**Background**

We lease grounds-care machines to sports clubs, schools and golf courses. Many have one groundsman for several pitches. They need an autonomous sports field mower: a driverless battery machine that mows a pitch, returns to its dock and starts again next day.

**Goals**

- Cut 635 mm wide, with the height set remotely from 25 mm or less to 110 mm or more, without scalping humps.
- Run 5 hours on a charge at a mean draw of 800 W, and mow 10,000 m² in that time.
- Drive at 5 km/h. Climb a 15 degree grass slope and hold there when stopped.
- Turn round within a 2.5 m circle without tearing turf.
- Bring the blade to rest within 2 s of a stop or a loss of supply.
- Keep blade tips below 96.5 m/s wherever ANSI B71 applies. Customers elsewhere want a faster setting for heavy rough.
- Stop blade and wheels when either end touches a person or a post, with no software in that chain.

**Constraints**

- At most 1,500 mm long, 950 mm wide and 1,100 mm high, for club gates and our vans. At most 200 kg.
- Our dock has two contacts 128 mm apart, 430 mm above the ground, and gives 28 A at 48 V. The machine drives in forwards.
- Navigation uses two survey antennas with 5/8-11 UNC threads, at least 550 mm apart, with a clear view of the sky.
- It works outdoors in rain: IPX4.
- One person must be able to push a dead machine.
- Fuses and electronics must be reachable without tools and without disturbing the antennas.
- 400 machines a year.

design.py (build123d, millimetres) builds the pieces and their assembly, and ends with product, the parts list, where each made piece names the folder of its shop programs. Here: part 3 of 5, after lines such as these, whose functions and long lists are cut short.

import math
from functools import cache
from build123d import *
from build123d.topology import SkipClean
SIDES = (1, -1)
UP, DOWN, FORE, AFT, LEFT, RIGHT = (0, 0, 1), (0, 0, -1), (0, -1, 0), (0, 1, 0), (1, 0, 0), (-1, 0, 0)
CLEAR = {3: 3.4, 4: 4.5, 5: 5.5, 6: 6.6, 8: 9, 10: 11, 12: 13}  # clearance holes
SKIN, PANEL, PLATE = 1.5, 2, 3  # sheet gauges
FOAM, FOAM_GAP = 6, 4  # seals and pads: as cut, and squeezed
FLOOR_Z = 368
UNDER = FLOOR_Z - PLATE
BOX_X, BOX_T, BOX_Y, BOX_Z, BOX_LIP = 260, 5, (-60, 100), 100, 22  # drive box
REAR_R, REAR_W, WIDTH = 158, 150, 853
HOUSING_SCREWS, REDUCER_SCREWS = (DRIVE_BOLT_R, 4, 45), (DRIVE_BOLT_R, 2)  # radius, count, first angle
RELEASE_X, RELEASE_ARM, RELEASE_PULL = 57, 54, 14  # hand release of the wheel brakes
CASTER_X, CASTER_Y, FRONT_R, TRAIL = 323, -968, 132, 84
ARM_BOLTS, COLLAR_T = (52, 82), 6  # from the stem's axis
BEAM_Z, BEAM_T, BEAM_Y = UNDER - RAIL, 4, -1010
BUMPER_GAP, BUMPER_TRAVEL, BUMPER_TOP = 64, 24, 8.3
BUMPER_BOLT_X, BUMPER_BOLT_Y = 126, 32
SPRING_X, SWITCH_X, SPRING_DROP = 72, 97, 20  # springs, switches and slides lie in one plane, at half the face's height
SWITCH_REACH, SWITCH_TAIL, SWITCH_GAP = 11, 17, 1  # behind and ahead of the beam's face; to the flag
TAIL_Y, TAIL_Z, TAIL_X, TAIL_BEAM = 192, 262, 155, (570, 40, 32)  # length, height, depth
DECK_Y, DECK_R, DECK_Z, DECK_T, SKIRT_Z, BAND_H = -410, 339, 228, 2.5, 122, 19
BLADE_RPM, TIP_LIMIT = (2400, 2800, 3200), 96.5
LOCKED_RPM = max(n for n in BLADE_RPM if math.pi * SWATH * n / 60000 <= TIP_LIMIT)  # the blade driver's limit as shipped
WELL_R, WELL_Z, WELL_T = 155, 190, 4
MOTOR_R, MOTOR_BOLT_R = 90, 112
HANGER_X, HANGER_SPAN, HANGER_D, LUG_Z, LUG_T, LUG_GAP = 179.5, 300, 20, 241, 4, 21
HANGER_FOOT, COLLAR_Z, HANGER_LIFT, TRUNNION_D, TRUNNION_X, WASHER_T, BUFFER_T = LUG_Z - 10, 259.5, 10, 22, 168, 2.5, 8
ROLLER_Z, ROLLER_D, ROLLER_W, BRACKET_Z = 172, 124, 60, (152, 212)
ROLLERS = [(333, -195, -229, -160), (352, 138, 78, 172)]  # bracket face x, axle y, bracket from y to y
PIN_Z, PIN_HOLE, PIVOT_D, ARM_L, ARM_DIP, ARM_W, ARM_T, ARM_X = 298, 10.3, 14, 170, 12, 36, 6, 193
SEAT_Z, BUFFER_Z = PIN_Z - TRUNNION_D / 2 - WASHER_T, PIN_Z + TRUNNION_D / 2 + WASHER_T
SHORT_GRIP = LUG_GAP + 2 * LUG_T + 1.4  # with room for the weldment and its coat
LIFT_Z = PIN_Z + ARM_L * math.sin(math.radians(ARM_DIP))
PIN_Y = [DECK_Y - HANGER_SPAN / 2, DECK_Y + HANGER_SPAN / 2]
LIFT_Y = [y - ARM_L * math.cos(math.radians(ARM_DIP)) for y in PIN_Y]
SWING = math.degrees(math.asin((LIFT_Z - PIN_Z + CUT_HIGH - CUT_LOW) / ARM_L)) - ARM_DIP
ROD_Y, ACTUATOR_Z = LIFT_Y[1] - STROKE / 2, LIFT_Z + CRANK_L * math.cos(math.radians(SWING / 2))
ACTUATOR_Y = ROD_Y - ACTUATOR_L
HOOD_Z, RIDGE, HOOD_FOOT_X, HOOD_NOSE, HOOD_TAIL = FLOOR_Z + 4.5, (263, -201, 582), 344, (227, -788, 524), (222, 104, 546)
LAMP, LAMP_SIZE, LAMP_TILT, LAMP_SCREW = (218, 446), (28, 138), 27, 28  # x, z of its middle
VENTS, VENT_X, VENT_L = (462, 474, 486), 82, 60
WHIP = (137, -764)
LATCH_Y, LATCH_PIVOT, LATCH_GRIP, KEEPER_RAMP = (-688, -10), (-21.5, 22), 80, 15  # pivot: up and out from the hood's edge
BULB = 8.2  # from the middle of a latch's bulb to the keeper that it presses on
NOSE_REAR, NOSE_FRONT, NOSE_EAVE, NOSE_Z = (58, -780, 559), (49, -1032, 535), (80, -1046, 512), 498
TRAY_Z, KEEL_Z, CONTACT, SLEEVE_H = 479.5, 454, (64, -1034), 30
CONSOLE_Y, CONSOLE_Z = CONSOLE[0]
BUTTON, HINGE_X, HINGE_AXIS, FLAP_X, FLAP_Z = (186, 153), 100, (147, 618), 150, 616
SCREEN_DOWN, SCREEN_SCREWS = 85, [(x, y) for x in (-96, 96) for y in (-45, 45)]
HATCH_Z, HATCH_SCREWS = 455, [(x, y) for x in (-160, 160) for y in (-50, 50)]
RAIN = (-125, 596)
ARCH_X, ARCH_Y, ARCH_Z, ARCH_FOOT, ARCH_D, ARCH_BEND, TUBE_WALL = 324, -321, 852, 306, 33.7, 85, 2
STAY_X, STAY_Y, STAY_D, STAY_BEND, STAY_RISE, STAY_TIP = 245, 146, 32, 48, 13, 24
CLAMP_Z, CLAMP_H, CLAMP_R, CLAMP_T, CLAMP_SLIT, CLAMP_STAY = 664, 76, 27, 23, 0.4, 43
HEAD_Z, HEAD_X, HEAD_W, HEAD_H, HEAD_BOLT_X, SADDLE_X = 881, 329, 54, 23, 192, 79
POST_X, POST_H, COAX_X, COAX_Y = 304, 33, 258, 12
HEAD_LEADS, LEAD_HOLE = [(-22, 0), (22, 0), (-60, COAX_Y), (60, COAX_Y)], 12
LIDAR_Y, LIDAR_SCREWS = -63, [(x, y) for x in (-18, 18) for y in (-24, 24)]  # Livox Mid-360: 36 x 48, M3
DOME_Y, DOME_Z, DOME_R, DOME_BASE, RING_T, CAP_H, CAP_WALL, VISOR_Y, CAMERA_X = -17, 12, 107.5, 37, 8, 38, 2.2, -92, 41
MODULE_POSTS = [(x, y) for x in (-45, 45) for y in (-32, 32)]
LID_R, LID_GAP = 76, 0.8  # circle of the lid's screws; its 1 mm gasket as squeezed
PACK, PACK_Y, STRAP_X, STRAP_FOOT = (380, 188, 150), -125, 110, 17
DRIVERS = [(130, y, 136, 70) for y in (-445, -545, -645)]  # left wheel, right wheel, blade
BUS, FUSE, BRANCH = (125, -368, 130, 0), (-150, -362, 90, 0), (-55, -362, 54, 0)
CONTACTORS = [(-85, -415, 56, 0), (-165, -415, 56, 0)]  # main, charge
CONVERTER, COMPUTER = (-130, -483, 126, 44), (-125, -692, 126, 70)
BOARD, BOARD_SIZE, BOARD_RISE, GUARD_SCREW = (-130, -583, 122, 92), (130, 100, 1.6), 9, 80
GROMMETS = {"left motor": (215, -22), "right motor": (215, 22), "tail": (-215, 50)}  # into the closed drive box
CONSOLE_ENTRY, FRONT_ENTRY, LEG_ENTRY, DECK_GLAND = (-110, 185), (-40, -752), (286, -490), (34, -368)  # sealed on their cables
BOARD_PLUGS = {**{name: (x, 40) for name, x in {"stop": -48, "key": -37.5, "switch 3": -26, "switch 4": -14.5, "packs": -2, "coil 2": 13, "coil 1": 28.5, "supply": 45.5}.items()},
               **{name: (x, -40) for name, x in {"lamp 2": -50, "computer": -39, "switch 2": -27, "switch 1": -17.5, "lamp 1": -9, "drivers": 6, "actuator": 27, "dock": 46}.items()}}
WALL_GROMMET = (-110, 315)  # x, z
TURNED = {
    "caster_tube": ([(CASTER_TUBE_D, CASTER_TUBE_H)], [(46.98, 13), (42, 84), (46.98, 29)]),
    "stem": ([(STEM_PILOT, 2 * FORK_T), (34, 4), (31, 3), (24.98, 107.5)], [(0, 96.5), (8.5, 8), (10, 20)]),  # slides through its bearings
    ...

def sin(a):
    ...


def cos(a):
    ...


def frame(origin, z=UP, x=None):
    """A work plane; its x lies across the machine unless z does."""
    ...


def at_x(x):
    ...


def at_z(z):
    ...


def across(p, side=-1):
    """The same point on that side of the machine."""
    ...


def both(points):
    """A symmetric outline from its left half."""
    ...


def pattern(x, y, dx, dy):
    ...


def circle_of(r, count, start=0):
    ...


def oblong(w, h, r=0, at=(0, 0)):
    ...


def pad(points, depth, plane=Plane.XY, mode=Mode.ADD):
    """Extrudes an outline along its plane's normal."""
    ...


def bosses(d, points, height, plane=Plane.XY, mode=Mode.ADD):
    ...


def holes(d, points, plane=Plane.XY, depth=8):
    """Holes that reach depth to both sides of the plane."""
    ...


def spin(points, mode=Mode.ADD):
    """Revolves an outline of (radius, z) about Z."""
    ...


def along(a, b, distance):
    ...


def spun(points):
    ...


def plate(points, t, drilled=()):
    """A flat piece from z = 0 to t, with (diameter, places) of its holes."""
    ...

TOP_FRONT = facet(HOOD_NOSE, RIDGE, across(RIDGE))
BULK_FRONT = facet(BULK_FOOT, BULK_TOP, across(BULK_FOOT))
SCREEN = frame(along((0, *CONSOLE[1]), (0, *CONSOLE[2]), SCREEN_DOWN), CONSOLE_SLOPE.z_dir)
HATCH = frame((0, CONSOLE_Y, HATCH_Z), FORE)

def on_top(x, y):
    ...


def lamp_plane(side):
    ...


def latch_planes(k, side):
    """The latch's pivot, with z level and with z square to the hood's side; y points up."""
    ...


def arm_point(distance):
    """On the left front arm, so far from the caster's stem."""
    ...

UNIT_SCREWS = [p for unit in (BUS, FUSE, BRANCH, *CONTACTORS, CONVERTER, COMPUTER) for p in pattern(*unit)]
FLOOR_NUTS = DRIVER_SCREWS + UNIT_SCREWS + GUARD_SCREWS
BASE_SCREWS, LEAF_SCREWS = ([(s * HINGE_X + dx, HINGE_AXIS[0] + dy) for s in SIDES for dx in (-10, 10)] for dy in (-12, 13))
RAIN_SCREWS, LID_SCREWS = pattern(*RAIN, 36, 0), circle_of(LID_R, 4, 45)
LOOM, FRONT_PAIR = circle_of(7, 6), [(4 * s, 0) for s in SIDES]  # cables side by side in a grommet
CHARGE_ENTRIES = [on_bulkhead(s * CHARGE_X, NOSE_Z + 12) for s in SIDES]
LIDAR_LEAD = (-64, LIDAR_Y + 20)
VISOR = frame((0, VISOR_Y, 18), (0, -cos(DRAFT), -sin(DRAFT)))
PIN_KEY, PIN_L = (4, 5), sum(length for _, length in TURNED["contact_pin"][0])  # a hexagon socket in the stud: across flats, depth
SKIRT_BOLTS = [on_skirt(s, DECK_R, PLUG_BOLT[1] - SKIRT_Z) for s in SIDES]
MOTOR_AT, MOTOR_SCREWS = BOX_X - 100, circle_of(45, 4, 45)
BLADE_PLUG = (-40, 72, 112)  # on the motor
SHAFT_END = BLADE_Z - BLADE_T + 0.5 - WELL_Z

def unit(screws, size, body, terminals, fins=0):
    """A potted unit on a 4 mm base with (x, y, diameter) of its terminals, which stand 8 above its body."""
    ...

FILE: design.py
UNITS = {  # base, body, terminals
    "driver": ((150, 86), (120, 86, 42), {"+": (-46, 28, 12), "-": (-46, 6, 12), "bus": (-46, -26, 12), "motor": (46, 24, 18), "encoder": (46, -4, 12), "brake": (46, -28, 10)}),
    "bus": ((144, 36), (116, 36, 22), {f"{pole}{k}": (-48 + 16 * k, y, 8) for pole, y in (("+", 9), ("-", -9)) for k in range(7)}),
    "fuse": ((104, 28), (76, 28, 24), {"in": (-26, 0, 14), "out": (26, 0, 14)}),
    "branch": ((66, 38), (42, 38, 24), {"in": (-11, 0, 10), "charge": (11, 10, 8), "converter": (11, -10, 8)}),
    "contactor": ((70, 40), (44, 44, 54), {"in": (0, 12, 10), "out": (0, -12, 10), "coil": (13, 0, 7)}),
    "converter": ((140, 60), (112, 60, 34), {"+": (44, 18, 8), "on": (44, 2, 6), "-": (44, -14, 8), "24": (-44, 16, 12), "12": (-44, -16, 12)}),
    "computer": ((140, 86), (112, 86, 40), {"12": (-44, 30, 10), "can": (-44, 10, 10), "data": (-44, -10, 12), "screen": (-44, -30, 12), "head": (44, 26, 12), "whip 1": (44, 0, 7), "whip 2": (44, -26, 7)}),
}
PACK_PLUGS = {"+": (-50, 115, 20), "-": (-50, 85, 20), "can": (20, 60, 14)}  # y, z, diameter on the pack's right end


def make_battery():
    with BuildPart() as part:
        pad(oblong(*PACK[:2], 8), PACK[2])
        chamfer(part.edges().group_by(Axis.Z)[-1] + part.edges().group_by(Axis.Z)[0], 3)
        for y, z, d in PACK_PLUGS.values():
            bosses(d, [(y, z)], -8, at_x(-PACK[0] / 2))
        pad(oblong(120, 24, 6), 16, at_z(PACK[2]))
        pad(oblong(100, 26), 9, at_z(PACK[2]), Mode.SUBTRACT)
    return part.part


def make_latch():
    """A rubber strap with an eye at its origin, a bulb and a T-handle."""
    with BuildPart() as part:
        pad(both([(10.5, 0), (6, LATCH_GRIP - 12), (6, LATCH_GRIP + 26)]), 10, at_z(-5))
        bosses(16, [(0, 0)], 23, at_x(-11.5))
        bosses(17, [(LATCH_GRIP + BULB, 0)], 24, at_x(-12))
        pad(both([(6, LATCH_GRIP + 22), (12, LATCH_GRIP + 31, 6), (35, LATCH_GRIP + 28, 3), (35, LATCH_GRIP + 37, 3), (10, LATCH_GRIP + 44, 30)]), 15, at_z(-6))
        holes(5.2, [(0, 0)], Plane.YZ, 15)
    return part.part


def make_lamp():
    with BuildPart() as part:
        pad(oblong(LAMP_SIZE[0] - 0.6, LAMP_SIZE[1] - 0.6, 3), SKIN + 0.5, at_z(-SKIN))
        pad(oblong(LAMP_SIZE[0] + 4, LAMP_SIZE[1] + 2, 4), -10, at_z(-SKIN))
        pad(oblong(2 * LAMP_SCREW + 10, 14, 5), -7, at_z(-SKIN))
        bosses(9, [(0, 0)], -16, at_z(-SKIN))
        holes(CLEAR[4], pattern(0, 0, 2 * LAMP_SCREW, 0), depth=10)
    return part.part


def make_vent_membrane():
    return plate(oblong(VENT_L + 12, 40, 4), 0.5)


def make_bumper_switch():
    return spun([(0, -SWITCH_REACH), (6, -SWITCH_REACH), (6, SWITCH_TAIL), (0, SWITCH_TAIL)])


def make_head_socket():
    return spun([(0, -12), (8, -12), (8, 0), (10.5, 0), (10.5, 4), (6, 4), (6, 16), (0, 16)])


def make_head_plug():
    return spun([(0, 16), (6, 16), (6, 6), (7.5, 6), (7.5, 19), (6.5, 20), (7, 38), (4.5, 50), (0, 50)])


def make_fuse():
    """Pulling its handle parts the packs from everything else."""
    with BuildPart() as part:
        add(unit(FUSE, *UNITS["fuse"]))
        pad(oblong(26, 8, 3), 16, at_z(UNITS["fuse"][1][2]))
    return part.part


def make_whip_base():
    return spun([(0, -13), (6, -13), (6, 0), (10, 0), (10, 6, 1), (7.5, 7), (7.5, 12), (9, 13), (9, 26), (7.5, 27), (7.5, 32), (3, 32), (3, 40), (0, 40)])


def make_whip():
    return spun([(0, 42), (3, 42), (3, 32), (9.5, 32), (8, 87, 3), (0, 87)])


def make_stop_button():
    return spun([(0, -42), (10, -42), (10, -14), (11, -14), (11, 0), (14.5, 0), (14.5, 4), (10, 5), (10, 10), (16, 15, 1), (16.5, 19, 2), (0, 21)])


def make_key_switch():
    with BuildPart() as part:
        spin([(0, -42), (10, -42), (10, -14), (11, -14), (11, 0), (14, 0), (13, 4, 1), (0, 4)])
        pad(oblong(2, 9), -3, at_z(4), Mode.SUBTRACT)
    return part.part


def make_screen():
    with BuildPart() as part:
        pad(oblong(206, 124, 6), 5)
        pad(oblong(176, 104, 4), -24)
        bosses(12, [(-60, -30)], -32)
        pad(oblong(154, 88), -0.6, at_z(5), Mode.SUBTRACT)
        holes(CLEAR[4], SCREEN_SCREWS)
    return part.part


def make_rain_sensor():
    with BuildPart() as part:
        pad(oblong(48, 18, 4), 3)
        pad(oblong(24, 18, 3), 8)
        holes(CLEAR[4], pattern(0, 0, 36, 0))
    return part.part


def hinge_leaf(moving):
    """Its origin is on the hinge's axis."""
    way, low = (1, FLAP_Z - HINGE_AXIS[1]) if moving else (-1, CONSOLE_Z - HINGE_AXIS[1])
    with BuildPart() as part:
        pad(oblong(36, 18, at=(0, 9 * way)), 4, at_z(low))
        bosses(9, [(0, 0)], 36, at_x(-18))
        for x, length in ((-19, 12.2), (6.8, 12.2)) if moving else ((-7, 14),):
            pad(oblong(11, 16), length, at_x(x), Mode.SUBTRACT)
        bosses(3.1 if moving else 3, [(0, 0)], 16, at_x(-8), Mode.SUBTRACT if moving else Mode.ADD)
        holes(CLEAR[4], pattern(0, 13 if moving else -12, 20, 0))
    return part.part


def make_flap_foot():
    return spun([(0, -3), (4.2, -3), (5, -1), (5, 0), (0, 0)])


def make_lid_knob():
    """Pressed on a lid screw's head; low enough to let the screw leave its thread above the lidar's shelf."""
    return spun([(0, 3), (2.75, 3), (2.75, 0.2), (6, 0.2), (6, 4.2), (0, 4.2)])


def make_antenna():
    with BuildPart() as part:
        spin([(7.9375, 0), (17, 0), (18, 5), (42, 12), (52, 20), (71, 21), (73.5, 23), (73.5, 30, 2), (40, 55, 110), (14, 65, 50), (0, 65), (0, 18), (7.9375, 18)])
        bosses(11, [(COAX_X - POST_X, 0)], 14, at_z(6))
    return part.part


def make_lidar():
    """Its origin is its mounting face; it hangs from there."""
    with BuildPart() as part:
        pad(oblong(65, 65, 4), -39)
        chamfer(part.edges().group_by(Axis.Z)[0], 3)
        with Locations((0, 0, -27)), GridLocations(65, 7, 2, 8):
            Box(7, 3.5, 26, mode=Mode.SUBTRACT)
        holes(3, LIDAR_SCREWS, depth=6)
        bosses(11, [(20, -26)], -10, at_x(-28))
    return part.part


def make_lidar_dome():
    return spun([(0, -39), (24, -39), (24, -44), (20, -46), (20, -71, 19.9), (0, -71)])


def make_camera():
    with BuildPart() as part:
        pad(oblong(23, 23, 4), 2)
        pad(oblong(20.2, 20.2, 3), -20)
        holes(12, [(0, 0)], at_z(2), 1)
    return part.part


def make_vision_module():
    with BuildPart() as part:
        pad(oblong(140, 80, 6), 2)
        pad(oblong(70, 64, 3), 14)
        holes(3.2, MODULE_POSTS)
    return part.part


# ---------------------------------------------------------------- where the sub-assemblies stand

def at(origin, z=UP, x=None):
    return frame(origin, z, x).location


def down(x, y, z):
    return at((x, y, z), DOWN)


def on_axle(side, distance):
    return at((side * distance, 0, REAR_R), (side, 0, 0), UP)


def at_caster(side, z):
    return Pos(side * CASTER_X, CASTER_Y, z)


def on_caster_axle(side, x):
    return at((side * CASTER_X + x, CASTER_Y + TRAIL, FRONT_R), LEFT)


def on_deck(x, y, z):
    return Pos(x, DECK_Y + y, z)

def on_roller(k, side, out):
    return at((side * (ROLLERS[k][0] + out), DECK_Y + ROLLERS[k][1], ROLLER_Z), (side, 0, 0))


def on_arm(k, side, x, reach=0):
    """A point on a lift arm, x from the middle; reach runs along the arm from its shaft."""
    return (side * x, LIFT_Y[k] + reach * cos(ARM_DIP), LIFT_Z - reach * sin(ARM_DIP))


def stay_way(side):
    return Vector(side * (ARCH_X - STAY_X), ARCH_Y - STAY_Y, 0).normalized()


def at_clamp(side):
    return at((side * ARCH_X, ARCH_Y, CLAMP_Z), (-stay_way(side)).cross(Vector(UP)), -stay_way(side))


CORNERS = [(k, s) for k in (0, 1) for s in SIDES]
BUMPERS = [Pos(0, BEAM_Y - BUMPER_GAP, BEAM_Z), Pos(0, TAIL_Y + BUMPER_GAP, TAIL_Z) * Rot(0, 0, 180)]
HEAD = Pos(0, ARCH_Y, HEAD_Z)
DOME = HEAD * Pos(0, DOME_Y, DOME_Z)
PACKS = [PACK_Y + s * PACK[1] / 2 for s in (-1, 1)]
PACK_PADS = [*(at((s * (PACK[0] / 2 + FOAM_GAP), y, FLOOR_Z + 15), (-s, 0, 0)) for s in SIDES for y in PACKS),  # in the tray, then in the straps
             *(at((s * STRAP_X, PACK_Y + t * (PACK[1] + FOAM_GAP), FLOOR_Z + 90), (0, -t, 0), UP) for s in SIDES for t in SIDES)]
ARM_WAY, CRANK_WAY = (0, cos(ARM_DIP), -sin(ARM_DIP)), (0, -sin(SWING / 2), cos(SWING / 2))
ARM_BOLT_PLACES = [across(arm_point(d), s) for s in SIDES for d in ARM_BOLTS]
BUMPER_BOLTS = [b * Pos(s * BUMPER_BOLT_X, BUMPER_BOLT_Y, 0) for b in BUMPERS for s in SIDES]
SPRING_SEATS = [b * at((s * SPRING_X, PLATE, -SPRING_DROP), AFT) for b in BUMPERS for s in SIDES]
SWITCH_SEATS = [b * at((s * SWITCH_X, BUMPER_GAP, -SPRING_DROP), FORE) for b in BUMPERS for s in SIDES]
SHORT_PINS = [at((s * HANGER_X, PIN_Y[k] - SHORT_GRIP / 2 - 3, LUG_Z), AFT) for k, s in CORNERS] + [at((SHORT_GRIP / 2 + 3, y, ACTUATOR_Z), RIGHT) for y in (ACTUATOR_Y, ROD_Y)]
HANGERS = [Pos(s * HANGER_X, PIN_Y[k], 0) for k, s in CORNERS]
SLIDES = [b * Pos(s * BUMPER_BOLT_X, 0, 0) for b in BUMPERS for s in SIDES]
RELEASES = [at((s * RELEASE_X, BOX_Y[1], REAR_R + RELEASE_ARM), AFT) for s in SIDES]
HEAD_SOCKETS = [down(*across(LEG_ENTRY, s), UNDER) for s in SIDES]
RIDGE_TOP = on_top(0, RIDGE[1]).location
LATCHES = [latch_planes(k, s) for k, s in CORNERS]
FLIP = Rot(180, 0, 0)
CONSOLE_NUTS = [*(HATCH.location * down(x, y, -PANEL) for x, y in HATCH_SCREWS), *(at((x, CONSOLE_Y + PANEL, z), AFT) for x, z in RAIN_SCREWS),
                *(SCREEN.location * down(x, y, -PANEL) for x, y in SCREEN_SCREWS), *(down(x, y, CONSOLE_Z - PANEL) for x, y in BASE_SCREWS)]
LAMP_SCREWS = [lamp_plane(s).location * Pos(x, 0, 0) for s in SIDES for x in (-LAMP_SCREW, LAMP_SCREW)]
CONTACTS = [Pos(*across(CONTACT, s), NOSE_Z) for s in SIDES]
LEDGE, LID = on_top(0, WHIP[1]).location, DOME * Pos(0, 0, DOME_BASE + LID_GAP)
KEEPERS = [slope.location * Pos(0, LATCH_GRIP + BULB - (BULB + off * sin(KEEPER_RAMP)) / cos(KEEPER_RAMP), -off) for _, slope, off in LATCHES]


# ---------------------------------------------------------------- wiring

def cable(d, colour, *corners, body="frame"):
    """A cable along corners (x, y, z, bend radius), bent at four diameters unless a corner says otherwise."""
    points = [Vector(*tuple(p)[:3]) for p in corners]
    ways = [(b - a).normalized() for a, b in zip(points, points[1:])]
    through = [(points[0], ways[0])]
    for corner, p, u, v in zip(corners[1:], points[1:], ways, ways[1:]):
        back = (*corner, 4 * d)[3] * math.tan(math.radians(u.get_angle(v) / 2))
        through += [(p - u * back, u), (p + v * back, v)]
    through.append((points[-1], ways[-1]))
    return {"d": d, "finish": f"{colour} rubber", "through": [[body, [round(c, 2) for c in p], [round(c, 4) for c in way]] for p, way in through]}


def over(terminal, z):
    """The last two corners of a cable that comes down onto a terminal."""
    return (*terminal[:2], z), terminal


def jumper(d, colour, a, b, z):
    return cable(d, colour, *over(a, z)[::-1], *over(b, z))


def terminal(kind, place, name):
    _, body, terminals = UNITS[kind]
    return place[0] + terminals[name][0], place[1] + terminals[name][1], FLOOR_Z + body[2] + 8 + 5 * (kind == "driver")


def board_plug(name):
    return BOARD[0] + BOARD_PLUGS[name][0], BOARD[1] + BOARD_PLUGS[name][1], FLOOR_Z + BOARD_RISE + BOARD_SIZE[2]


def from_pack(k, name, x):
    y, z, _ = PACK_PLUGS[name]
    y, z = PACKS[k] + y, FLOOR_Z + PANEL + z
    return (-PACK[0] / 2 - 8, y, z), (x, y, z)


def from_switch(seat):
    """A bumper switch's lead turns down behind the bumper, and back under the beam."""
    tail, turning = ((seat * Pos(0, 0, SWITCH_TAIL + ahead)).position for ahead in (0, 12.5))
    return [tail, (*turning, 12), (*(turning - Vector(0, 0, 25)), 12)]


def power_cables():
    bus, fuse = lambda name: terminal("bus", BUS, name), lambda name: terminal("fuse", FUSE, name)
    main, charge = (lambda name, c=c: terminal("contactor", c, name) for c in CONTACTORS)
    branch = lambda name: terminal("branch", BRANCH, name)
    leads = [jumper(7, "red", fuse("out"), main("in"), 465), jumper(7, "red", main("out"), bus("+0"), 490),
             jumper(7, "red", fuse("out"), branch("in"), 436), jumper(5, "red", charge("out"), branch("charge"), 455),
             jumper(3.5, "red", branch("converter"), terminal("converter", CONVERTER, "+"), 475), jumper(3.5, "black", bus("-2"), terminal("converter", CONVERTER, "-"), 484),
             jumper(3.5, "red", charge("in"), board_plug("dock"), 470)]
    for k, x in enumerate((-229, -240)):
        plus, minus = from_pack(k, "+", x), from_pack(k, "-", x)
        leads += [cable(7, "red", *plus, (x, -362 + 8 * k, plus[1][2], 22), *((*p, 22) for p in over(fuse("in"), plus[1][2]))),
                  cable(7, "black", *minus, (x, -338 - 8 * k, minus[1][2]), *over(bus(f"-{k}"), minus[1][2]))]
    for k, driver in enumerate(DRIVERS):
        leads += [jumper(7 if k == 2 else 5.5, colour, bus(f"{pole}{4 + k}"), terminal("driver", driver, pole), 450 + 9 * k + 5 * (pole == "+")) for pole, colour in (("+", "red"), ("-", "black"))]
    for place, entry, colour, end in zip(CONTACTS, CHARGE_ENTRIES, ("black", "red"), (bus("-3"), charge("in"))):
        lug, outside, inside = place.position + Vector(0, 25, 6.5), entry.offset(22).origin, entry.offset(-12).origin
        leads.append(cable(5, colour, lug, lug + Vector(0, 30, 0), (outside.X, -880, outside.Z), outside, inside, (inside.X, -740, NOSE_Z + 10), *over(end, NOSE_Z + 10)))
    return leads


def motor_cables():
    leads = []
    for k, s in enumerate(SIDES):
        gx, gy = GROMMETS[("left motor", "right motor")[k]]
        for name, d, x, z, dx, dy, low, high in (("motor", 10, 125, 50, 4, 0, 270, 470), ("encoder", 5, 25, 35, -6, 4, 282, 448), ("brake", 4, 44, 46, -6, -4, 290, 456)):
            low, high, lane = low + 28 * k, high + 24 * k, gx + dx
            leads.append(cable(d, "orange" if name == "motor" else "black", *over((s * x, 0, REAR_R + z), low)[::-1], (lane, gy + dy, low), (lane, gy + dy, high),
                               (lane, -335, high), *over(terminal("driver", DRIVERS[k], name), high)))
    gx, gy = DECK_GLAND
    plug = Vector(BLADE_PLUG) + Vector(0, DECK_Y, WELL_Z)
    on_the_deck = cable(12, "orange", plug, plug + Vector(0, 40, 0), (-110, -235, 270), (-110, -198, 270), body="deck")
    on_the_frame = cable(12, "orange", (80, -198, 320), (80, -235, 320), (gx, -295, 320), (gx, gy, 320, 42), (gx, gy, 515), *over(terminal("driver", DRIVERS[2], "motor"), 515))
    leads.append({**on_the_deck, "through": on_the_deck["through"] + on_the_frame["through"]})
    top, end = (gx, gy, 515), terminal("driver", DRIVERS[2], "motor")
    leads += [cable(3, "black", along(top, (*end[:2], 515), 230), *over(terminal("driver", DRIVERS[2], name), 505)) for name in ("encoder", "brake")]
    for name, s in (("left", 1), ("right", -1)):  # the release wires
        x, z = s * RELEASE_X, REAR_R + RELEASE_ARM
        leads.append({"d": 2, "finish": "stainless steel", "through": [[f"{name} release", [x, BOX_Y[1] - 30, z], list(FORE)], [f"{name} brake lever", [x, 7, z], list(FORE)]]})
    plug = (0, ACTUATOR_Y + 166, ACTUATOR_Z + 44)
    stub = cable(6, "black", plug, (0, plug[1] + 10, plug[2]), body="actuator")
    rest = cable(6, "black", (-70, plug[1], 445), *over(board_plug("actuator"), 445))
    rest["through"][0][2] = list(FORE)
    return [*leads, {**stub, "through": stub["through"] + rest["through"]}]


def signal_cables():
    computer, converter = lambda name: terminal("computer", COMPUTER, name), lambda name: terminal("converter", CONVERTER, name)
    can = [terminal("driver", d, "bus") for d in DRIVERS]
    leads = [jumper(5, "black", converter("24"), board_plug("supply"), 436), jumper(5, "black", converter("12"), computer("12"), 462),
             jumper(4, "grey", board_plug("computer"), computer("can"), 440), jumper(5, "grey", board_plug("drivers"), can[2], 484),
             jumper(5, "grey", can[2], can[1], 447), jumper(5, "grey", can[1], can[0], 447),
             *(jumper(3.5, "black", board_plug(f"coil {k + 1}"), terminal("contactor", c, "coil"), 448) for k, c in enumerate(CONTACTORS)),
             cable(4, "grey", *from_pack(1, "can", -216), *from_pack(0, "can", -216)[::-1]),
             cable(4, "grey", *from_pack(0, "can", -222), (-222, -500, 430), *over(board_plug("packs"), 430))]
    (cx, cy), (tx, ty), (fx, fy), (wx, wz) = CONSOLE_ENTRY, GROMMETS["tail"], FRONT_ENTRY, WALL_GROMMET
    screen = lambda z: tuple(SCREEN.from_local_coords((-60, -30, z)))
    key = lambda dy: (-BUTTON[0], BUTTON[1] + dy, CONSOLE_Z - 42)
    tails = [((*BUTTON, CONSOLE_Z - 42), board_plug("stop")), (key(4), board_plug("key")), (None, computer("screen")), (key(-4), converter("on")),
             (SWITCH_SEATS[2], board_plug("switch 3")), (SWITCH_SEATS[3], board_plug("switch 4"))]
    for k, ((start, end), (dx, dy)) in enumerate(zip(tails, LOOM)):
        if k < 4:
            first = [start, (*start[:2], 410 + 6 * k)] if start else [screen(-32), screen(-54), (*screen(-54)[:2], 422)]
            first += [(cx + dx, cy + dy, 410 + 6 * k), (cx + dx, cy + dy, wz + dy)]
        else:
            first = from_switch(start)
            x, _, z, _ = first[-1]
            first += [(x, BOX_Y[1] + 22, z), (x, BOX_Y[1] + 22, TAIL_Z), (wx + dx, BOX_Y[1] + 22, wz + dy)]
        leads.append(cable(4, "grey", *first, (wx + dx, ty + dy, wz + dy), (tx + dx, ty + dy, wz + dy), (tx + dx, ty + dy, 398 + dy), (tx + dx, end[1] + 70, 398 + dy),
                           (tx + dx, end[1], 446 + dy), *over(end, 446 + dy)))
    leads.append(cable(3, "black", (RAIN[0], CONSOLE_Y, RAIN[1]), (RAIN[0], CONSOLE_Y + 20, RAIN[1]), (RAIN[0], *screen(-50)[1:]), screen(-50), screen(-32)))
    for k, s in enumerate(SIDES):
        first, lamp, whip = from_switch(SWITCH_SEATS[0]), lamp_plane(s), on_top(*across(WHIP, s))
        way = [*first, (SWITCH_X, -974, first[-1][2]), (165, -964, first[-1][2]), (225, -940, 324), (262, -922, 324), (272, -880, 324), (226, -792, 324), (190, -769, 352), (100, -769, 352)]
        rise = [(fx + FRONT_PAIR[k][0], fy, height) for height in (346, 440 + 5 * k)]
        leads += [cable(3.5, "grey", *(across(p, s) for p in way), *rise, *over(board_plug(f"switch {k + 1}"), 440 + 5 * k)),
                  cable(3.5, "black", lamp.from_local_coords((0, 0, -SKIN - 16)), lamp.from_local_coords((0, 0, -45)), *over(board_plug(f"lamp {k + 1}"), 492 - 36 * k)),
                  cable(3, "black", whip.from_local_coords((0, 0, -13)), whip.from_local_coords((0, 0, -44)), *over(computer(f"whip {k + 1}"), 482))]
        (gx, gy), (lead, _), (x, y), module = LEG_ENTRY, *HEAD_LEADS[1::2], HEAD_Z + DOME_Z + 18
        way = [(lead, ARCH_Y, module), (lead, ARCH_Y, ARCH_Z), (ARCH_X - 9, ARCH_Y, ARCH_Z, ARCH_BEND - 9), (ARCH_X - 9, ARCH_Y, 278), (gx, gy, 278), (gx, gy, UNDER - 50)]
        inside = [(gx, gy, UNDER + 12), (gx, gy, 395), (235, gy, 502)]
        coax = [(COAX_X, 0, HEAD_Z + POST_H + 6), (COAX_X, 0, HEAD_Z + 28), (COAX_X, y, HEAD_Z + 12), (COAX_X, y, HEAD_Z - 14.5, 9), (x, y, HEAD_Z - 14.5, 9), (x, y, module)]
        leads += [cable(5.5, "black", *(across(p, s) for p in way)), cable(5.5, "black", *(across(p, s) for p in inside), *over(converter("24") if s > 0 else computer("head"), 502)),
                  cable(3, "black", *((s * px, ARCH_Y + py, *rest) for px, py, *rest in coax))]
    x, y = LIDAR_LEAD[0], ARCH_Y + LIDAR_LEAD[1]
    camera = [(CAMERA_X, ARCH_Y + DOME_Y + along_y, HEAD_Z + DOME_Z + 19) for along_y in (VISOR_Y + 20, -40)]
    return [*leads, cable(1.5, "grey", *camera), cable(5, "black", (-38, y, HEAD_Z - PLATE - 26), (x, y, HEAD_Z - PLATE - 26), (x, y, HEAD_Z + DOME_Z + 18))]


# ---------------------------------------------------------------- parts list, joins and order of assembly

GREEN, YELLOW, ZINC, BLACK = "#2f7560 paint", "#dcd060 paint", "zinc steel", "black plastic"
STEEL, SHEET, BAR = "mild steel S235", "steel DC01", "free-cutting steel 11SMnPb30"
MADE = [
    (STEEL, GREEN, "Floor, Rail sleeve, Left outrigger, Right outrigger, Socket, Drive plate, Front drive wall, Rear drive wall, Tail bracket, Tail beam, "
                   "Actuator lug, Hood locator, Nose floor, Contact plate, Contact sleeve, Front beam, Caster tube, Collar, Fork, Fork doubler, Stem, Slide guide, Spring peg, Deck top, Deck skirt, Deck band, Side cover, Well ring, Well floor, Deck lug, "
                   "Front roller bracket, Rear roller bracket, Front bracket lid, Rear bracket lid, Lift arm, Crank, Lift block, Side bar, Hanger, Arch, Arch boss, Stay, Stay plug"),
    ("structural steel S355", GREEN, "Rail, Front arm, Cross tube, Lift shaft"),
    (SHEET, GREEN, "Latch anchor, Bulkhead, Ledge, Ledge spacer, Ledge lip, Nose cover, Nose front, Nose back, Nose tray, Nose keel, Console body, Console back, Dome saddle"),
    ("aluminium 5052-H32", GREEN, "Hood front, Hood rear, Hood end, Left recess, Right recess, Hood cheek, Cheek lip, Ridge lip, Hood stiffener, Keeper, Hatch cover, Flap"),
    (STEEL, YELLOW, "Front bumper, Rear bumper, Crossbar, Lidar shelf, Head plate, Post"),
    (STEEL, "black paint", "Mulch plug, Plug wall"),
    (SHEET, "black paint", "Battery strap"),
    (STEEL, ZINC, "Slide plate, Left flag, Right flag"),
    (BAR, ZINC, "Axle spacer, End washer, Hub spacer, Fork spacer, Roller sleeve, Stem spacer, Slide bush, Short pin, Trunnion"),
    ("steel C45", ZINC, "Axle, Hub, Blade adapter"),
    ("alloy steel 42CrMo4", "grey paint", "Blade"),
    ("aluminium 6061-T6", "aluminium", "Axle housing"),
    ("aluminium 6061-T6", GREEN, "Left clamp cap, Left clamp body, Right clamp cap, Right clamp body"),
    ("aluminium 5052-H32", "aluminium", "Belly plate, Battery tray, Heat plate, Board guard"),
    ("acetal (POM)", "#2f7560 plastic", "Socket bush, Foot bush, Insulator, Insulator cap"),
    ("brass C360", "chrome", "Contact pin"),
    ("stainless steel 304", "stainless steel", "Bumper spring, Hanger spring"),
    ("foam", "black rubber", "Hood seal, Ledge seal, Wing seal, Cheek seal, Ridge seal, Strap pad, Pack pad"),  # closed-cell EPDM
    ("rubber EPDM", "black rubber", "Crank wiper, Dome gasket"),
    ("ASA", "#a4a7ab paint", "Dome base"),
    ("acrylic", "#55585c plastic", "Dome window"),
    ("acrylic", "#b8f5b0 plastic", "Light ring"),
    ("ASA", "white plastic", "Dome cap"),
    ("FR4", "green plastic", "Control board"),
]
# Screws in metal without a nylon-insert nut go in with medium threadlocker, which is not listed; the long bolts have plain shanks (ISO 4014)
STANDARD = {
    "ISO7380 M4x6": "Hatch screw", "ISO7380 M4x8": "Sensor screw, Hinge screw", "ISO7380 M4x10": "Screen screw", "ISO7380 M4x16": "Lamp screw",
    "ISO7380 M5x10": "Belly screw, Tray screw", "ISO7380 M5x12": "Hood screw", "ISO7380 M6x10": "Plug screw, Port screw", "ISO7380 M6x16": "Plug bolt",
    "ISO4762 M3x8": "Board screw, Lidar screw", "ISO4762 M3x45": "Lid screw", "ISO4762 M5x8": "Guard screw, Flag screw", "ISO4762 M5x10": "Unit screw, Contact screw", "ISO4762 M5x16": "Motor screw, Driver screw",
    "ISO4762 M5x30": "Clamp screw", "ISO4762 M6x12": "Strap screw", "ISO4762 M6x16": "Block screw, Reducer screw", "ISO4762 M8x16": "Blade screw", "ISO4762 M8x30": "Housing screw", "ISO4762 M8x45": "Stay screw",
    "ISO4017 M5x35": "Latch bolt", "ISO4017 M6x10": "Saddle bolt", "ISO4017 M8x12": "Pivot bolt", "ISO4017 M8x16": "Motor bolt, Head bolt", "ISO4017 M8x45": "Bumper bolt", "ISO4017 M8x50": "Arm bolt", "ISO4017 M8x80": "Socket bolt",
    "ISO4017 M10x16": "Wheel bolt", "ISO4017 M10x20": "Hub bolt, Stem bolt", "ISO4017 M10x70": "Roller bolt", "ISO4017 M12x30": "Blade bolt", "ISO4017 M12x160": "Caster axle",
    "ISO10511 M4": "Lamp nut", "ISO7040 M5": "Hood nut, Latch nut", "ISO7040 M6": "Wall nut", "ISO7040 M8": "Arm nut, Socket nut, Bumper nut", "ISO7040 M10": "Roller nut", "ISO7040 M12": "Caster nut, Hanger nut", "ISO4035 M12x1": "Switch nut, Whip nut, Release nut",
    "ISO7089 M8": "Bumper washer, Head washer", "ISO7089 M10": "Roller washer", "ISO7089 M12": "Spring seat, Hanger washer", "DIN6799 8": "Circlip", "TAPPING 4.2x16": "Dome screw", "TAPPING 2.9x9.5": "Module screw", "STANDOFF M3x12": "Standoff",
    "CLINCH M4": "Console nut, Flap nut", "CLINCH M5": "Belly nut, Floor nut, Nose nut", "CLINCH M6": "Strap nut, Plug nut, Saddle nut", "STANDOFF M5x20": "Tray standoff", "ISO4035 M8": "Contact nut",
}


def thread(d, pitch, z0, z1, places=((0, 0),), male=False):
    return [{"male": male, "d": d, "pitch": pitch, "from": [*p, z0], "to": [*p, z1]} for p in places]


REDUCER, WHEEL_MOTOR = "planetary reducer 30:1, 90 N m, keyed hollow output", "brushless motor 48 V 750 W 3000 rpm with Hall sensors, encoder and 4 N m spring brake with hand release and its switch, IP65"
BLADE_MOTOR, ACTUATOR = f"brushless blade motor 48 V 2000 W {max(BLADE_RPM)} rpm, sealed 25 mm bearings, Hall sensors, 12 N m spring brake, IP65", "self-locking linear actuator 24 V 1200 N, static 4500 N, IP65, limit switches and potentiometer"
RELEASE = "twist-lock pull knob M12 with wire, 14 mm stroke"
BOUGHT = {  # name, material, finish, grams, threads
    "Reducer case": (REDUCER, "aluminium", "aluminium", 2300, thread(8, 1.25, 0, -18, circle_of(*HOUSING_SCREWS)) + thread(6, 1, 0, -14, circle_of(*REDUCER_SCREWS)) + thread(5, 0.8, -100, -90, MOTOR_SCREWS)),
    "Reducer output": (REDUCER, "steel", "steel", 850), "Reducer input": (REDUCER, "steel", "steel", 150),
    "Wheel motor": (WHEEL_MOTOR, "aluminium", "black paint", 1900), "Wheel rotor": (WHEEL_MOTOR, "steel", "steel", 900),
    "Wheel brake": (WHEEL_MOTOR, "steel", ZINC, 650), "Wheel encoder": (WHEEL_MOTOR, "ABS", BLACK, 60), "Brake lever": (WHEEL_MOTOR, "steel", ZINC, 60),
    "Release sleeve": (RELEASE, "stainless steel", "stainless steel", 20, thread(12, 1, 0, -14, male=True)), "Release knob": (RELEASE, "stainless steel", "#c0281e plastic", 20),
    "Blade motor": (BLADE_MOTOR, "aluminium", "#77797c paint", 4800, thread(8, 1.25, 0, -12, circle_of(MOTOR_BOLT_R, 6))),
    "Blade rotor": (BLADE_MOTOR, "steel", "steel", 2400, thread(12, 1.75, SHAFT_END, SHAFT_END + 30)), "Blade brake": (BLADE_MOTOR, "steel", ZINC, 1200),
    "Actuator": (ACTUATOR, "aluminium", "aluminium", 950), "Actuator rod": (ACTUATOR, "stainless steel", "stainless steel", 250),
    "Rear rim": ("turf wheel 13x6.50-6", "steel", "chrome", 1300), "Rear tyre": ("turf wheel 13x6.50-6", "rubber", "black rubber", 2100),
    "Front rim": ("pneumatic wheel 4.10/3.50-4", "steel", "chrome", 550), "Front tyre": ("pneumatic wheel 4.10/3.50-4", "rubber", "black rubber", 800),
    "Roller": ("anti-scalp roller 5 in", "HDPE", BLACK, 260), "Caster cap": ("ribbed round tube cap 54", "LDPE", BLACK, 11),
    **{f"{name} bearing {part}": (f"sealed ball bearing {size}-2RS", "steel", "steel", grams)
       for name, size, rings in (("Axle", 6205, (88, 40)), ("Stem", 6005, (53, 27)), ("Wheel", 6001, (15, 7))) for part, grams in zip(("outer", "inner"), rings)},
    "Axle seal": ("double lip shaft seal 40x52x7", "rubber NBR", "black rubber", 12),
    "Drive key": ("parallel key DIN 6885 A 6x6x28", "steel", "steel", 7), "Hub key": ("parallel key DIN 6885 A 8x7x32", "steel", "steel", 13),
    "Small grommet": ("rubber grommet 12 x 7", "rubber EPDM", "black rubber", 1), "Saddle grommet": ("rubber grommet 12 x 7 for 5 mm", "rubber EPDM", "black rubber", 1),
    "Hood washer": ("sealing washer M5, 10 x 1", "rubber EPDM", "black rubber", 0.1), "Blade washer": ("heavy washer DIN 6340 13", "steel", ZINC, 32),
    "Pivot washer": ("washer ISO 7093 8", "steel", ZINC, 6), "Hanger buffer": ("rubber buffer washer 24 x 12.5 x 8", "rubber EPDM", "black rubber", 3),
    "Arm bush": ("flanged polymer bush 14x16x7", "PA6", "#b9a66a plastic", 1), "Wash port": ("deck wash port for a hose coupling", "zinc", ZINC, 55),
    "Head socket": ("panel socket M12, 8 poles, M16 thread, IP67", "brass", "chrome", 22, thread(16, 1.5, 0, -12, male=True) + thread(12, 1, 16, 4, male=True)),
    "Head plug": ("cable plug M12, 8 poles, IP67", "PA6", BLACK, 14, thread(12, 1, 6, 16)), "Panel nut": ("lock nut M16 x 1.5", "brass", "chrome", 2.8, thread(16, 1.5, 0, 3)),
    "Shaft bush": ("flanged polymer bush 20x23x11.5", "PA6", "#b9a66a plastic", 2), "Pin bush": ("flanged polymer bush 10x12x7", "PA6", "#b9a66a plastic", 1),
    "Grommet": ("rubber grommet 32 x 24", "rubber EPDM", "black rubber", 7), "Latch": ("rubber T-handle draw latch", "rubber EPDM", "black rubber", 40),
    "Wall entry": ("cable entry grommet 32 for 6 cables of 4", "rubber EPDM", "black rubber", 10), "Console entry": ("cable entry grommet 32 for 4 cables of 4", "rubber EPDM", "black rubber", 10),
    "Front entry": ("cable entry grommet 20 for 2 cables of 3.5", "rubber EPDM", "black rubber", 3),
    "Charge entry": ("sealing grommet 12 x 5", "rubber EPDM", "black rubber", 1), "Cable lug": ("crimp ring lug M8 for 6 mm2", "copper", "zinc steel", 5),
    "Deck gland": ("cable gland M20, 6 to 12 mm, IP68", "PA6", BLACK, 9, thread(20, 1.5, 0, -9, male=True)), "Gland nut": ("lock nut M20 x 1.5", "PA6", BLACK, 2, thread(20, 1.5, 0, 5)),
    "Vent membrane": ("self-adhesive vent membrane 72 x 40, ePTFE on a PET backing", "PET", BLACK, 1), "Flap foot": ("FOOT 10x3", "rubber", "black rubber"),
    "Lid knob": ("press-on knurled knob 12 x 4 for an M3 socket cap screw", "PA6", BLACK, 0.5),
    "Hinge base": ("stainless hinge 36 x 36", "stainless steel", "stainless steel", 18), "Hinge leaf": ("stainless hinge 36 x 36", "stainless steel", "stainless steel", 18),
    "Bumper switch": ("inductive switch M12, 4 mm range, PNP, normally open, 24 V 200 mA, IP67", "brass", "chrome", 20, thread(12, 1, SWITCH_TAIL, -SWITCH_REACH, male=True)),
    "Lamp": ("LED strip lamp 24 V 4 W with gasket, IP65", "PC", "white plastic", 70),
    "Whip base": ("4G panel-mount whip antenna with O-ring", "brass", "chrome", 45, thread(12, 1, 0, -13, male=True) + thread(6, 1, 32, 40, male=True)),
    "Whip": ("4G panel-mount whip antenna with O-ring", "ABS", BLACK, 15, thread(6, 1, 32, 42)),
    "Stop button": ("latching emergency stop button 22 mm, two NC contacts in series, 24 V", "PA6", "#e0181c plastic", 45, thread(22, 1, 0, -14, male=True)),
    "Key switch": ("two-pole key switch 22 mm, 60 V 3 A", "zinc", "chrome", 60, thread(22, 1, 0, -14, male=True)), "Button nut": ("ring nut M22 x 1", "PA6", BLACK, 2, thread(22, 1, 0, 7)),
    "Screen": ("7 in touch screen 12 V 5 W, IP65", "ABS", BLACK, 480), "Rain sensor": ("rain sensor 12 V", "ABS", "#1f5244 plastic", 10),
    "Antenna": ("GNSS survey antenna, 5/8-11 mount, TNC", "ASA", "white plastic", 380, thread(15.875, 2.309, 0, 18)),
    "Lidar": ("360 degree lidar 24 V 7 W", "aluminium", "#b4b7ba paint", 235, thread(3, 0.5, 0, -6, LIDAR_SCREWS)), "Lidar dome": ("360 degree lidar 24 V 7 W", "PC", "#14240f plastic", 30),
    "Camera": ("camera module 5 V 1 W", "ABS", BLACK, 20), "Vision module": ("RTK receiver, inertial unit and vision module with ring LEDs 24 V 8 W", "FR4", "green plastic", 180),
    "Battery": ("LiFePO4 battery pack 48 V 2 kWh with protection board and thermistor", "aluminium", "#30343a paint", 18000),
    "Wheel driver": ("brushless motor driver 48 V 35 A with brake output, CAN and safe torque off", "aluminium", "aluminium", 600),
    "Blade driver": (f"brushless motor driver 48 V 100 A with regenerative braking, brake output, CAN, safe torque off and a lockable safe speed limit, shipped locked at {LOCKED_RPM} rpm", "aluminium", "aluminium", 750),
    "Bus block": ("two-pole distribution block 150 A with two 40 A ways and one 80 A way fused", "PA6-GF30", BLACK, 220), "Fuse": ("fuse switch-disconnector 100 A 80 V DC", "PA6-GF30", "#c0281e plastic", 110),
    "Branch fuses": ("two-way holder with fuses of 40 A and 10 A, 58 V", "PA6-GF30", BLACK, 60),
    "Contactor": ("DC contactor 150 A with precharge and mirror contact, 24 V coil", "PA6-GF30", BLACK, 300), "Converter": ("DC/DC converter 48 V to 24 V 8 A and 12 V 5 A, common minus, short-circuit proof, with remote on", "aluminium", "aluminium", 380),
    "Computer": ("navigation computer with 4G modem 12 V 20 W", "aluminium", "#30343a paint", 620),
}
HANGER_L = sum(length for _, length in TURNED["hanger"][0])
PLANNED_THREADS = {"Contact pin": thread(8, 1.25, PIN_L, PIN_L - 10.5, male=True), "Hanger": thread(12, 1.75, HANGER_L, HANGER_L - 25, male=True)}


def parts_list():
    pieces = {name: {"folder": name.lower().replace(" ", "_"), "material": material, "finish": finish} for material, finish, names in MADE for name in names.split(", ")}
    pieces |= {name: {"bought": size, "finish": ZINC} for size, names in STANDARD.items() for name in names.split(", ")}
    pieces |= {name: dict(zip(("bought", "material", "finish", "grams", "threads"), row)) for name, row in BOUGHT.items()}
    for name, threads in PLANNED_THREADS.items():
        pieces[name]["threads"] = threads
    return pieces


def copies(names, *numbers):
    return [f"{name}-{k}" for name in names.split(", ") for k in numbers or (1,)]


def set_of(names, k, count):
    """The k-th count copies of each piece."""
    return copies(names, *range(count * (k - 1) + 1, count * k + 1))


def every(names, count):
    return set_of(names, 1, count)


def put(what, way=None, travel=60):
    step = {"put": copies(what) if isinstance(what, str) else what}
    if isinstance(way, list):
        return step | {"path": [list(move) for move in way]}
    return step | ({"from": list(way), "travel": travel} if way else {})


def group(name, steps, way, travel=60):
    return [{"group": name, "steps": steps}, put([f"@{name}"], way, travel)]


PAIR, FOUR = ((1, LEFT, RIGHT), (2, RIGHT, LEFT)), (1, 2, 3, 4)  # copy, outward, inward


def frame_steps():
    return [
        put("Floor"), put(every("Floor nut", len(FLOOR_NUTS)) + every("Strap nut, Standoff", 4), DOWN, 25),
        *(step for k in (1, 2) for step in group(f"rail {k}", [put(copies("Rail", k)), put(copies("Rail sleeve", k), UP)], DOWN)),
        *(step for k in (1, 2) for step in group(f"arm {k}", [put(copies("Front arm", k)), put(set_of("Rail sleeve", k + 1, 2), UP),
                                                           put(copies("Caster tube", k), FORE), put(copies("Collar", k), UP, 80)], FORE)),
        put("Cross tube", DOWN), put(every("Socket", 2), UP, 100), put("Left outrigger, Right outrigger", DOWN), put(every("Drive plate", 2), DOWN),
        *group("front wall", [put("Front drive wall"), put(set_of("Belly nut", 1, 3), UP, 20)], FORE, 120),
        *group("rear wall", [put("Rear drive wall"), put(set_of("Belly nut", 2, 3), UP, 20)], AFT, 200),
        put(every("Tail bracket", 2), AFT), put("Tail beam", AFT), put(copies("Slide guide", 3, 4), DOWN), put(copies("Spring peg", 7, 8), AFT),
        put(every("Latch anchor", 4), DOWN), put(every("Hood locator", 8), UP), put("Actuator lug", UP), put("Bulkhead", FORE),
        *group("ledge", [put("Ledge"), put("Ledge spacer", DOWN), put("Ledge lip", DOWN)], AFT),
        put("Nose back", UP), put("Nose cover", FORE), *group("nose floor", [put("Nose floor"), put(every("Tray standoff, Nose nut", 4), UP, 25)], DOWN), put("Nose front", FORE),
        *group("console body", [put("Console body"), put(every("Console nut", 6), AFT, 20)], UP),
        *group("console back", [put("Console back"), put(copies("Console nut", 7, 8, 9, 10), -SCREEN.z_dir, 20), put(copies("Console nut", 11, 12, 13, 14), DOWN, 20)], AFT, 160),
    ]


def drive_steps(k, out, inward):
    gearmotor = [put(copies("Reducer case, Reducer output, Reducer input", k)), put(copies("Wheel motor, Wheel rotor, Wheel brake, Brake lever, Wheel encoder", k), inward),
                 put(set_of("Motor screw", k, 4), inward, 150)]
    bearings = "Axle bearing outer, Axle bearing inner"
    axle = [put(copies("Axle housing", k)), put(copies(bearings, 2 * k - 1), inward), put(copies("Axle spacer", k), out, 80), put(copies(bearings, 2 * k), out),
            put(copies("Axle seal", k), out), put(copies("Axle", k), inward, 130), put(copies("Drive key, Hub key", k), UP)]
    return [*group(f"gearmotor {k}", gearmotor, [Vector(inward) * 2, (0, 20, 0), (0, 0, -160)]), put(set_of("Reducer screw", k, 2), out),
            *group(f"axle {k}", axle, out), put(set_of("Housing screw", k, 4), out, 120),
            put(copies("Hub", k), out), put(copies("End washer", k), out), put(copies("Hub bolt", k), out), put(copies("Release sleeve, Release knob", k), [(0, 35, 0), (0, 0, -150)]), put(copies("Release nut", k), FORE, 35)]


def caster_steps(k):
    bearings = "Wheel bearing outer, Wheel bearing inner"
    wheel = [put(copies("Front rim, Front tyre", k)), put(copies(bearings, 2 * k - 1), LEFT), put(copies("Hub spacer", k), RIGHT, 90), put(copies(bearings, 2 * k), RIGHT)]
    fork = [put(copies("Fork", k)), put(copies("Fork doubler", k), DOWN), put(copies("Stem", k), UP), *group(f"caster wheel {k}", wheel, DOWN, 200),
            put(copies("Fork spacer", 2 * k - 1), DOWN, 20), put(copies("Fork spacer", 2 * k), DOWN, 20), put(copies("Caster axle", k), LEFT, 170), put(copies("Caster nut", k), RIGHT)]
    return [*group(f"caster {k}", fork, DOWN, 130), put(copies("End washer", k + 2), UP), put(copies("Stem bolt", k), UP), put(copies("Caster cap", k), UP)]


def front_axle_steps():
    bearings = "Stem bearing outer, Stem bearing inner"
    beam = [put("Front beam"), put(every("Slide guide", 2), DOWN), put(copies("Spring peg", 5, 6), FORE)]
    return [*(step for k in (1, 2) for step in (put(copies(bearings, 2 * k - 1), DOWN), put(copies("Stem spacer", k), UP, 130), put(copies(bearings, 2 * k), UP))),
            *group("front axle", beam, DOWN, 120), put(every("Arm bolt", 4), UP), put(every("Arm nut", 4), DOWN)]


def bumper_steps(k, name, way):
    bar = [put(name), put(set_of("Spring peg", k, 2), -Vector(way)), *(put(set_of(piece, k, 2), DOWN) for piece in ("Slide bush", "Slide plate")),
           put(set_of("Bumper washer", k, 2), UP, 30), put(set_of("Bumper bolt", k, 2), UP), put(set_of("Bumper nut", k, 2), DOWN)]
    return [put(set_of("Bumper switch", k, 2), way), put(set_of("Switch nut", k, 2), way), put(set_of("Switch nut", k + 2, 2), [Vector(way) * -12, (0, 0, -90)]),
            put(set_of("Bumper spring", k, 2), way), *group(name, bar, way, 90), put(copies("Left flag, Right flag", k), DOWN), put(set_of("Flag screw", k, 4), DOWN)]


def lift_steps(k):
    steps = [put(copies("Lift shaft", k)), *([put("Crank", LEFT, 240)] if k == 2 else [])]
    steps += [put(copies("Lift arm", 2 * k - 2 + i), out) for i, out, _ in PAIR] + [put(copies("Arm bush", 2 * k - 2 + i), out) for i, out, _ in PAIR]
    for i, out, inward in PAIR:
        n = 2 * k - 2 + i
        steps += group(f"lift block {n}", [put(copies("Lift block", n)), put(copies("Shaft bush", n), inward)], out)
    return [*group(f"lift shaft {k}", steps, DOWN, 120), put(set_of("Block screw", k, 4), UP, 40)]

def deck_steps():
    steps = [put("Deck top"), put(every("Plug nut", 4), DOWN), put("Deck skirt", DOWN), put("Deck band", DOWN), put("Side cover", RIGHT), put("Well ring", DOWN, 120), put("Well floor", DOWN, 100), put(every("Deck lug", 8), UP)]
    for k, out, _ in PAIR:
        steps += [put(copies("Front roller bracket, Rear roller bracket", k), out), put(copies("Front bracket lid, Rear bracket lid", k), out, 120)]
    steps += [*group("mulch plug", [put("Mulch plug"), put("Plug wall", DOWN)], UP, 100), put(every("Plug screw", 2), UP),
              *(put(copies(name, k), plane.z_dir * way, 40) for k, plane in enumerate(SKIRT_BOLTS, 1) for name, way in (("Plug bolt", -1), ("Wall nut", 1))),
              put("Wash port", UP), put(every("Port screw", 2), UP), put("Blade motor, Blade rotor, Blade brake", DOWN, 200), put(every("Motor bolt", 6), UP, 120),
              put(every("Hanger", 4), UP), put(every("Short pin", 4), FORE, 45), put(every("Circlip", 4), RIGHT, 40), put(every("Hanger spring", 4), UP, 100), put(every("Spring seat", 4), UP)]
    for k, out, inward in PAIR:
        steps += [put(copies(name, k, k + 2), out, 90) for name in ("Roller sleeve", "Roller", "Roller washer", "Roller bolt")]
        steps += [put(copies("Roller nut", k, k + 2), [Vector(inward) * 15, (0, 0, -70)])]
    bars = [step for k, out, inward in PAIR for step in (put(copies("Trunnion", k, k + 2), inward, 40), put(copies("Side bar", k), [Vector(out) * 9, (0, 0, -60)]),
                                                         put(copies("Pivot washer", k, k + 2), out), put(copies("Pivot bolt", k, k + 2), out))]
    stack = [("Hanger washer", 0, BUFFER_Z - WASHER_T), ("Hanger buffer", 0, BUFFER_Z), ("Hanger washer", 4, BUFFER_Z + BUFFER_T), ("Hanger nut", 0, BUFFER_Z + BUFFER_T + WASHER_T)]
    top = HANGER_FOOT + HANGER_L + 1
    nuts = [put(copies(name, first + n), [(0, 0, top - z), (0, 40 if k else -40, 0), (0, 0, DECK_Z + 22 - top), (s * 300, 0, 0)]) for name, first, z in stack for n, (k, s) in enumerate(CORNERS, 1)]
    return [*bars, *group("deck", steps, DOWN, 120), *nuts,
            put("Crank wiper", UP), put("Pin bush", LEFT), put("Actuator, Actuator rod", UP), put(copies("Short pin", 5, 6), LEFT), put(copies("Circlip", 5, 6), FORE, 30)]


def fitting_steps():
    ledge, screen = TOP_FRONT.z_dir, SCREEN.z_dir
    steps = [put(every("Grommet", 3) + copies("Console entry, Front entry, Deck gland"), UP, 25), put(every("Head socket", 2) + ["Gland nut-1"], DOWN, 20), put(every("Panel nut", 2), UP), put("Wall entry", AFT, 25),
             put(every("Charge entry", 2), -BULK_FRONT.z_dir, 10), put(every("Vent membrane", 2), AFT, 100)]
    for (k, _, _), s in zip(PAIR, SIDES):
        out = lamp_plane(s).z_dir
        steps += [put(copies("Lamp", k), [out * -6, (-s * 60, 120, 0)]), put(set_of("Lamp screw", k, 2), out, 30), put(set_of("Lamp nut", k, 2), -out, 20), put(copies("Whip base, Whip", k), ledge)]
    contacts = [put("Contact plate"), *(put(every(name, 2), DOWN) for name in ("Contact sleeve", "Insulator", "Contact pin")),
                *(put(every(name, 2), UP) for name in ("Insulator cap", "Contact nut", "Cable lug")), put(copies("Contact nut", 3, 4), UP)]
    return steps + [
        *group("contacts", contacts, DOWN), put(every("Contact screw", 4), DOWN), *group("nose tray", [put("Nose tray"), put("Nose keel", DOWN)], DOWN), put(every("Tray screw", 4), DOWN),
        put(every("Whip nut", 2), -ledge, 25), put("Stop button, Key switch", UP),
        *(put(copies("Button nut", k), [(0, 0, -140), Vector(inward) * 100, (0, -100, 0)]) for k, _, inward in PAIR), put("Screen", screen), put(every("Screen screw", 4), screen),
        put("Rain sensor", FORE), put(every("Sensor screw", 2), FORE), put("Hatch cover", FORE), put(every("Hatch screw", 4), FORE),
        *group("flap", [put("Flap"), put(every("Flap nut", 4) + every("Flap foot", 2), DOWN, 10)], UP),
        *(put(copies("Hinge base, Hinge leaf", k), UP) for k in (1, 2)), put(every("Hinge screw", 8), UP),
    ]


def electric_steps():
    return [
        put("Heat plate", UP), put(every("Wheel driver", 2) + ["Blade driver-1"], UP), put(every("Driver screw", 12), UP),
        put("Computer", [(0, 0, 70), (0, 40, 0), (0, 0, 120)]), put(copies("Bus block, Fuse, Branch fuses, Converter") + every("Contactor", 2), UP, 160), put(every("Unit screw", len(UNIT_SCREWS)), UP),
        put("Control board", UP), put(every("Board screw", 4), UP), put("Board guard", UP), put(every("Guard screw", 2), UP),
        *group("tray", [put("Battery tray"), put(every("Pack pad", 4), UP)], UP, 160), put(["Battery-1"], UP), put(["Battery-2"], UP),
        *(step for k in (1, 2) for step in group(f"strap {k}", [put(copies("Battery strap", k)), put(copies("Strap pad", k) + set_of("Pack pad", k + 2, 2), DOWN, 170)], UP, 180)),
        put(every("Strap screw", 4), UP, 180),
    ]


def latch_steps(*numbers):
    return [step for k in numbers for level, slope, _ in [LATCHES[k - 1]]
            for step in (put(copies("Latch", k), slope.z_dir), put(copies("Latch bolt", k), -level.x_dir, 45), put(copies("Latch nut", k), level.x_dir, 20))]


def keeper_steps(*numbers):
    return [put(copies("Keeper", k), LATCHES[k - 1][1].z_dir) for k in numbers]


def rear_hood_steps():
    """The half over the packs goes on before the arch."""
    hood = [put("Hood rear"), put("Hood end", AFT), put(every("Hood cheek", 2), FORE), put("Left recess, Right recess", FORE), put("Ridge lip", FORE), put(every("Cheek lip", 2), DOWN),
            *keeper_steps(3, 4), put("Ridge seal", FORE), put(every("Cheek seal", 2), FORE)]
    return [*(put(copies("Hood seal", k), UP, 10) for k in (1, 2)), *group("rear hood", hood, UP, 260), *latch_steps(3, 4)]


def front_hood_steps():
    """With its two latches undone the front half lifts and slides out forward, and leaves the arch where it is.
    Under it lie the disconnector, the fuses, the drivers, the board and the computer."""
    top = TOP_FRONT.z_dir
    hood = [put("Hood front"), *keeper_steps(1, 2), put("Hood stiffener", -top, 30), put(every("Hood washer", 2), top), put(every("Hood screw", 2), top), put(every("Hood nut", 2), -top, 30)]
    return [put(every("Wing seal", 2), AFT, 10), put("Ledge seal", top, 20), *group("front hood", hood, [(0, 0, 130), (0, -600, 0)]), *latch_steps(1, 2)]


def arch_steps():
    """Arch, stays and sensor head go on and come off as one, by two bolts, two screws and two plugs."""
    dome = [put("Dome base"), put(["Small grommet-5"], DOWN), put("Camera", VISOR.z_dir), put("Dome window", FORE), put("Vision module", UP), put(every("Module screw", 4), UP),
            put("Dome gasket", UP), *group("lid", [put("Light ring"), put("Dome cap", UP)], UP), put(every("Lid screw", 4), DOWN), put(every("Lid knob", 4), DOWN, 20)]
    head = [put("Crossbar"), put(every("Saddle nut", 2), DOWN), put("Lidar shelf", FORE), put("Head plate", AFT), put(every("Post", 2), UP), put(every("Small grommet", 4), UP),
            put("Lidar, Lidar dome", DOWN), put(every("Lidar screw", 4), UP),
            put("Dome saddle", UP), put(every("Saddle bolt, Saddle grommet", 2), UP), *group("dome", dome, UP), put(every("Dome screw", 4), DOWN), put(every("Antenna", 2), UP)]
    steps = [put("Arch"), put(every("Arch boss", 2), UP)]
    for (k, _, _), s, name in zip(PAIR, SIDES, ("Left", "Right")):
        out = frame((0, 0, 0), (-stay_way(s)).cross(Vector(UP))).z_dir * s
        steps += [put(f"{name} clamp body", -out), *group(f"stay {k}", [put(copies("Stay", k)), put(copies("Stay plug", k), DOWN)], out), put(f"{name} clamp cap", out), put(set_of("Clamp screw", k, 3), out)]
    steps += [*group("sensor head", head, UP), put(every("Head washer", 2), UP, 25), put(every("Head bolt", 2), UP, 25)]
    bolts = [put(copies(name, k), [(0, y, 0), (0, 0, -45), Vector(out) * 150]) for k, out, _ in PAIR for name, y in (("Socket bolt", -82), ("Socket nut", 25))]
    return [*group("arch", steps, UP, 300), *bolts, put(every("Stay screw", 2), DOWN, 50), *(put(copies("Head plug", k), [(0, 0, -20), Vector(out) * 150]) for k, out, _ in PAIR)]
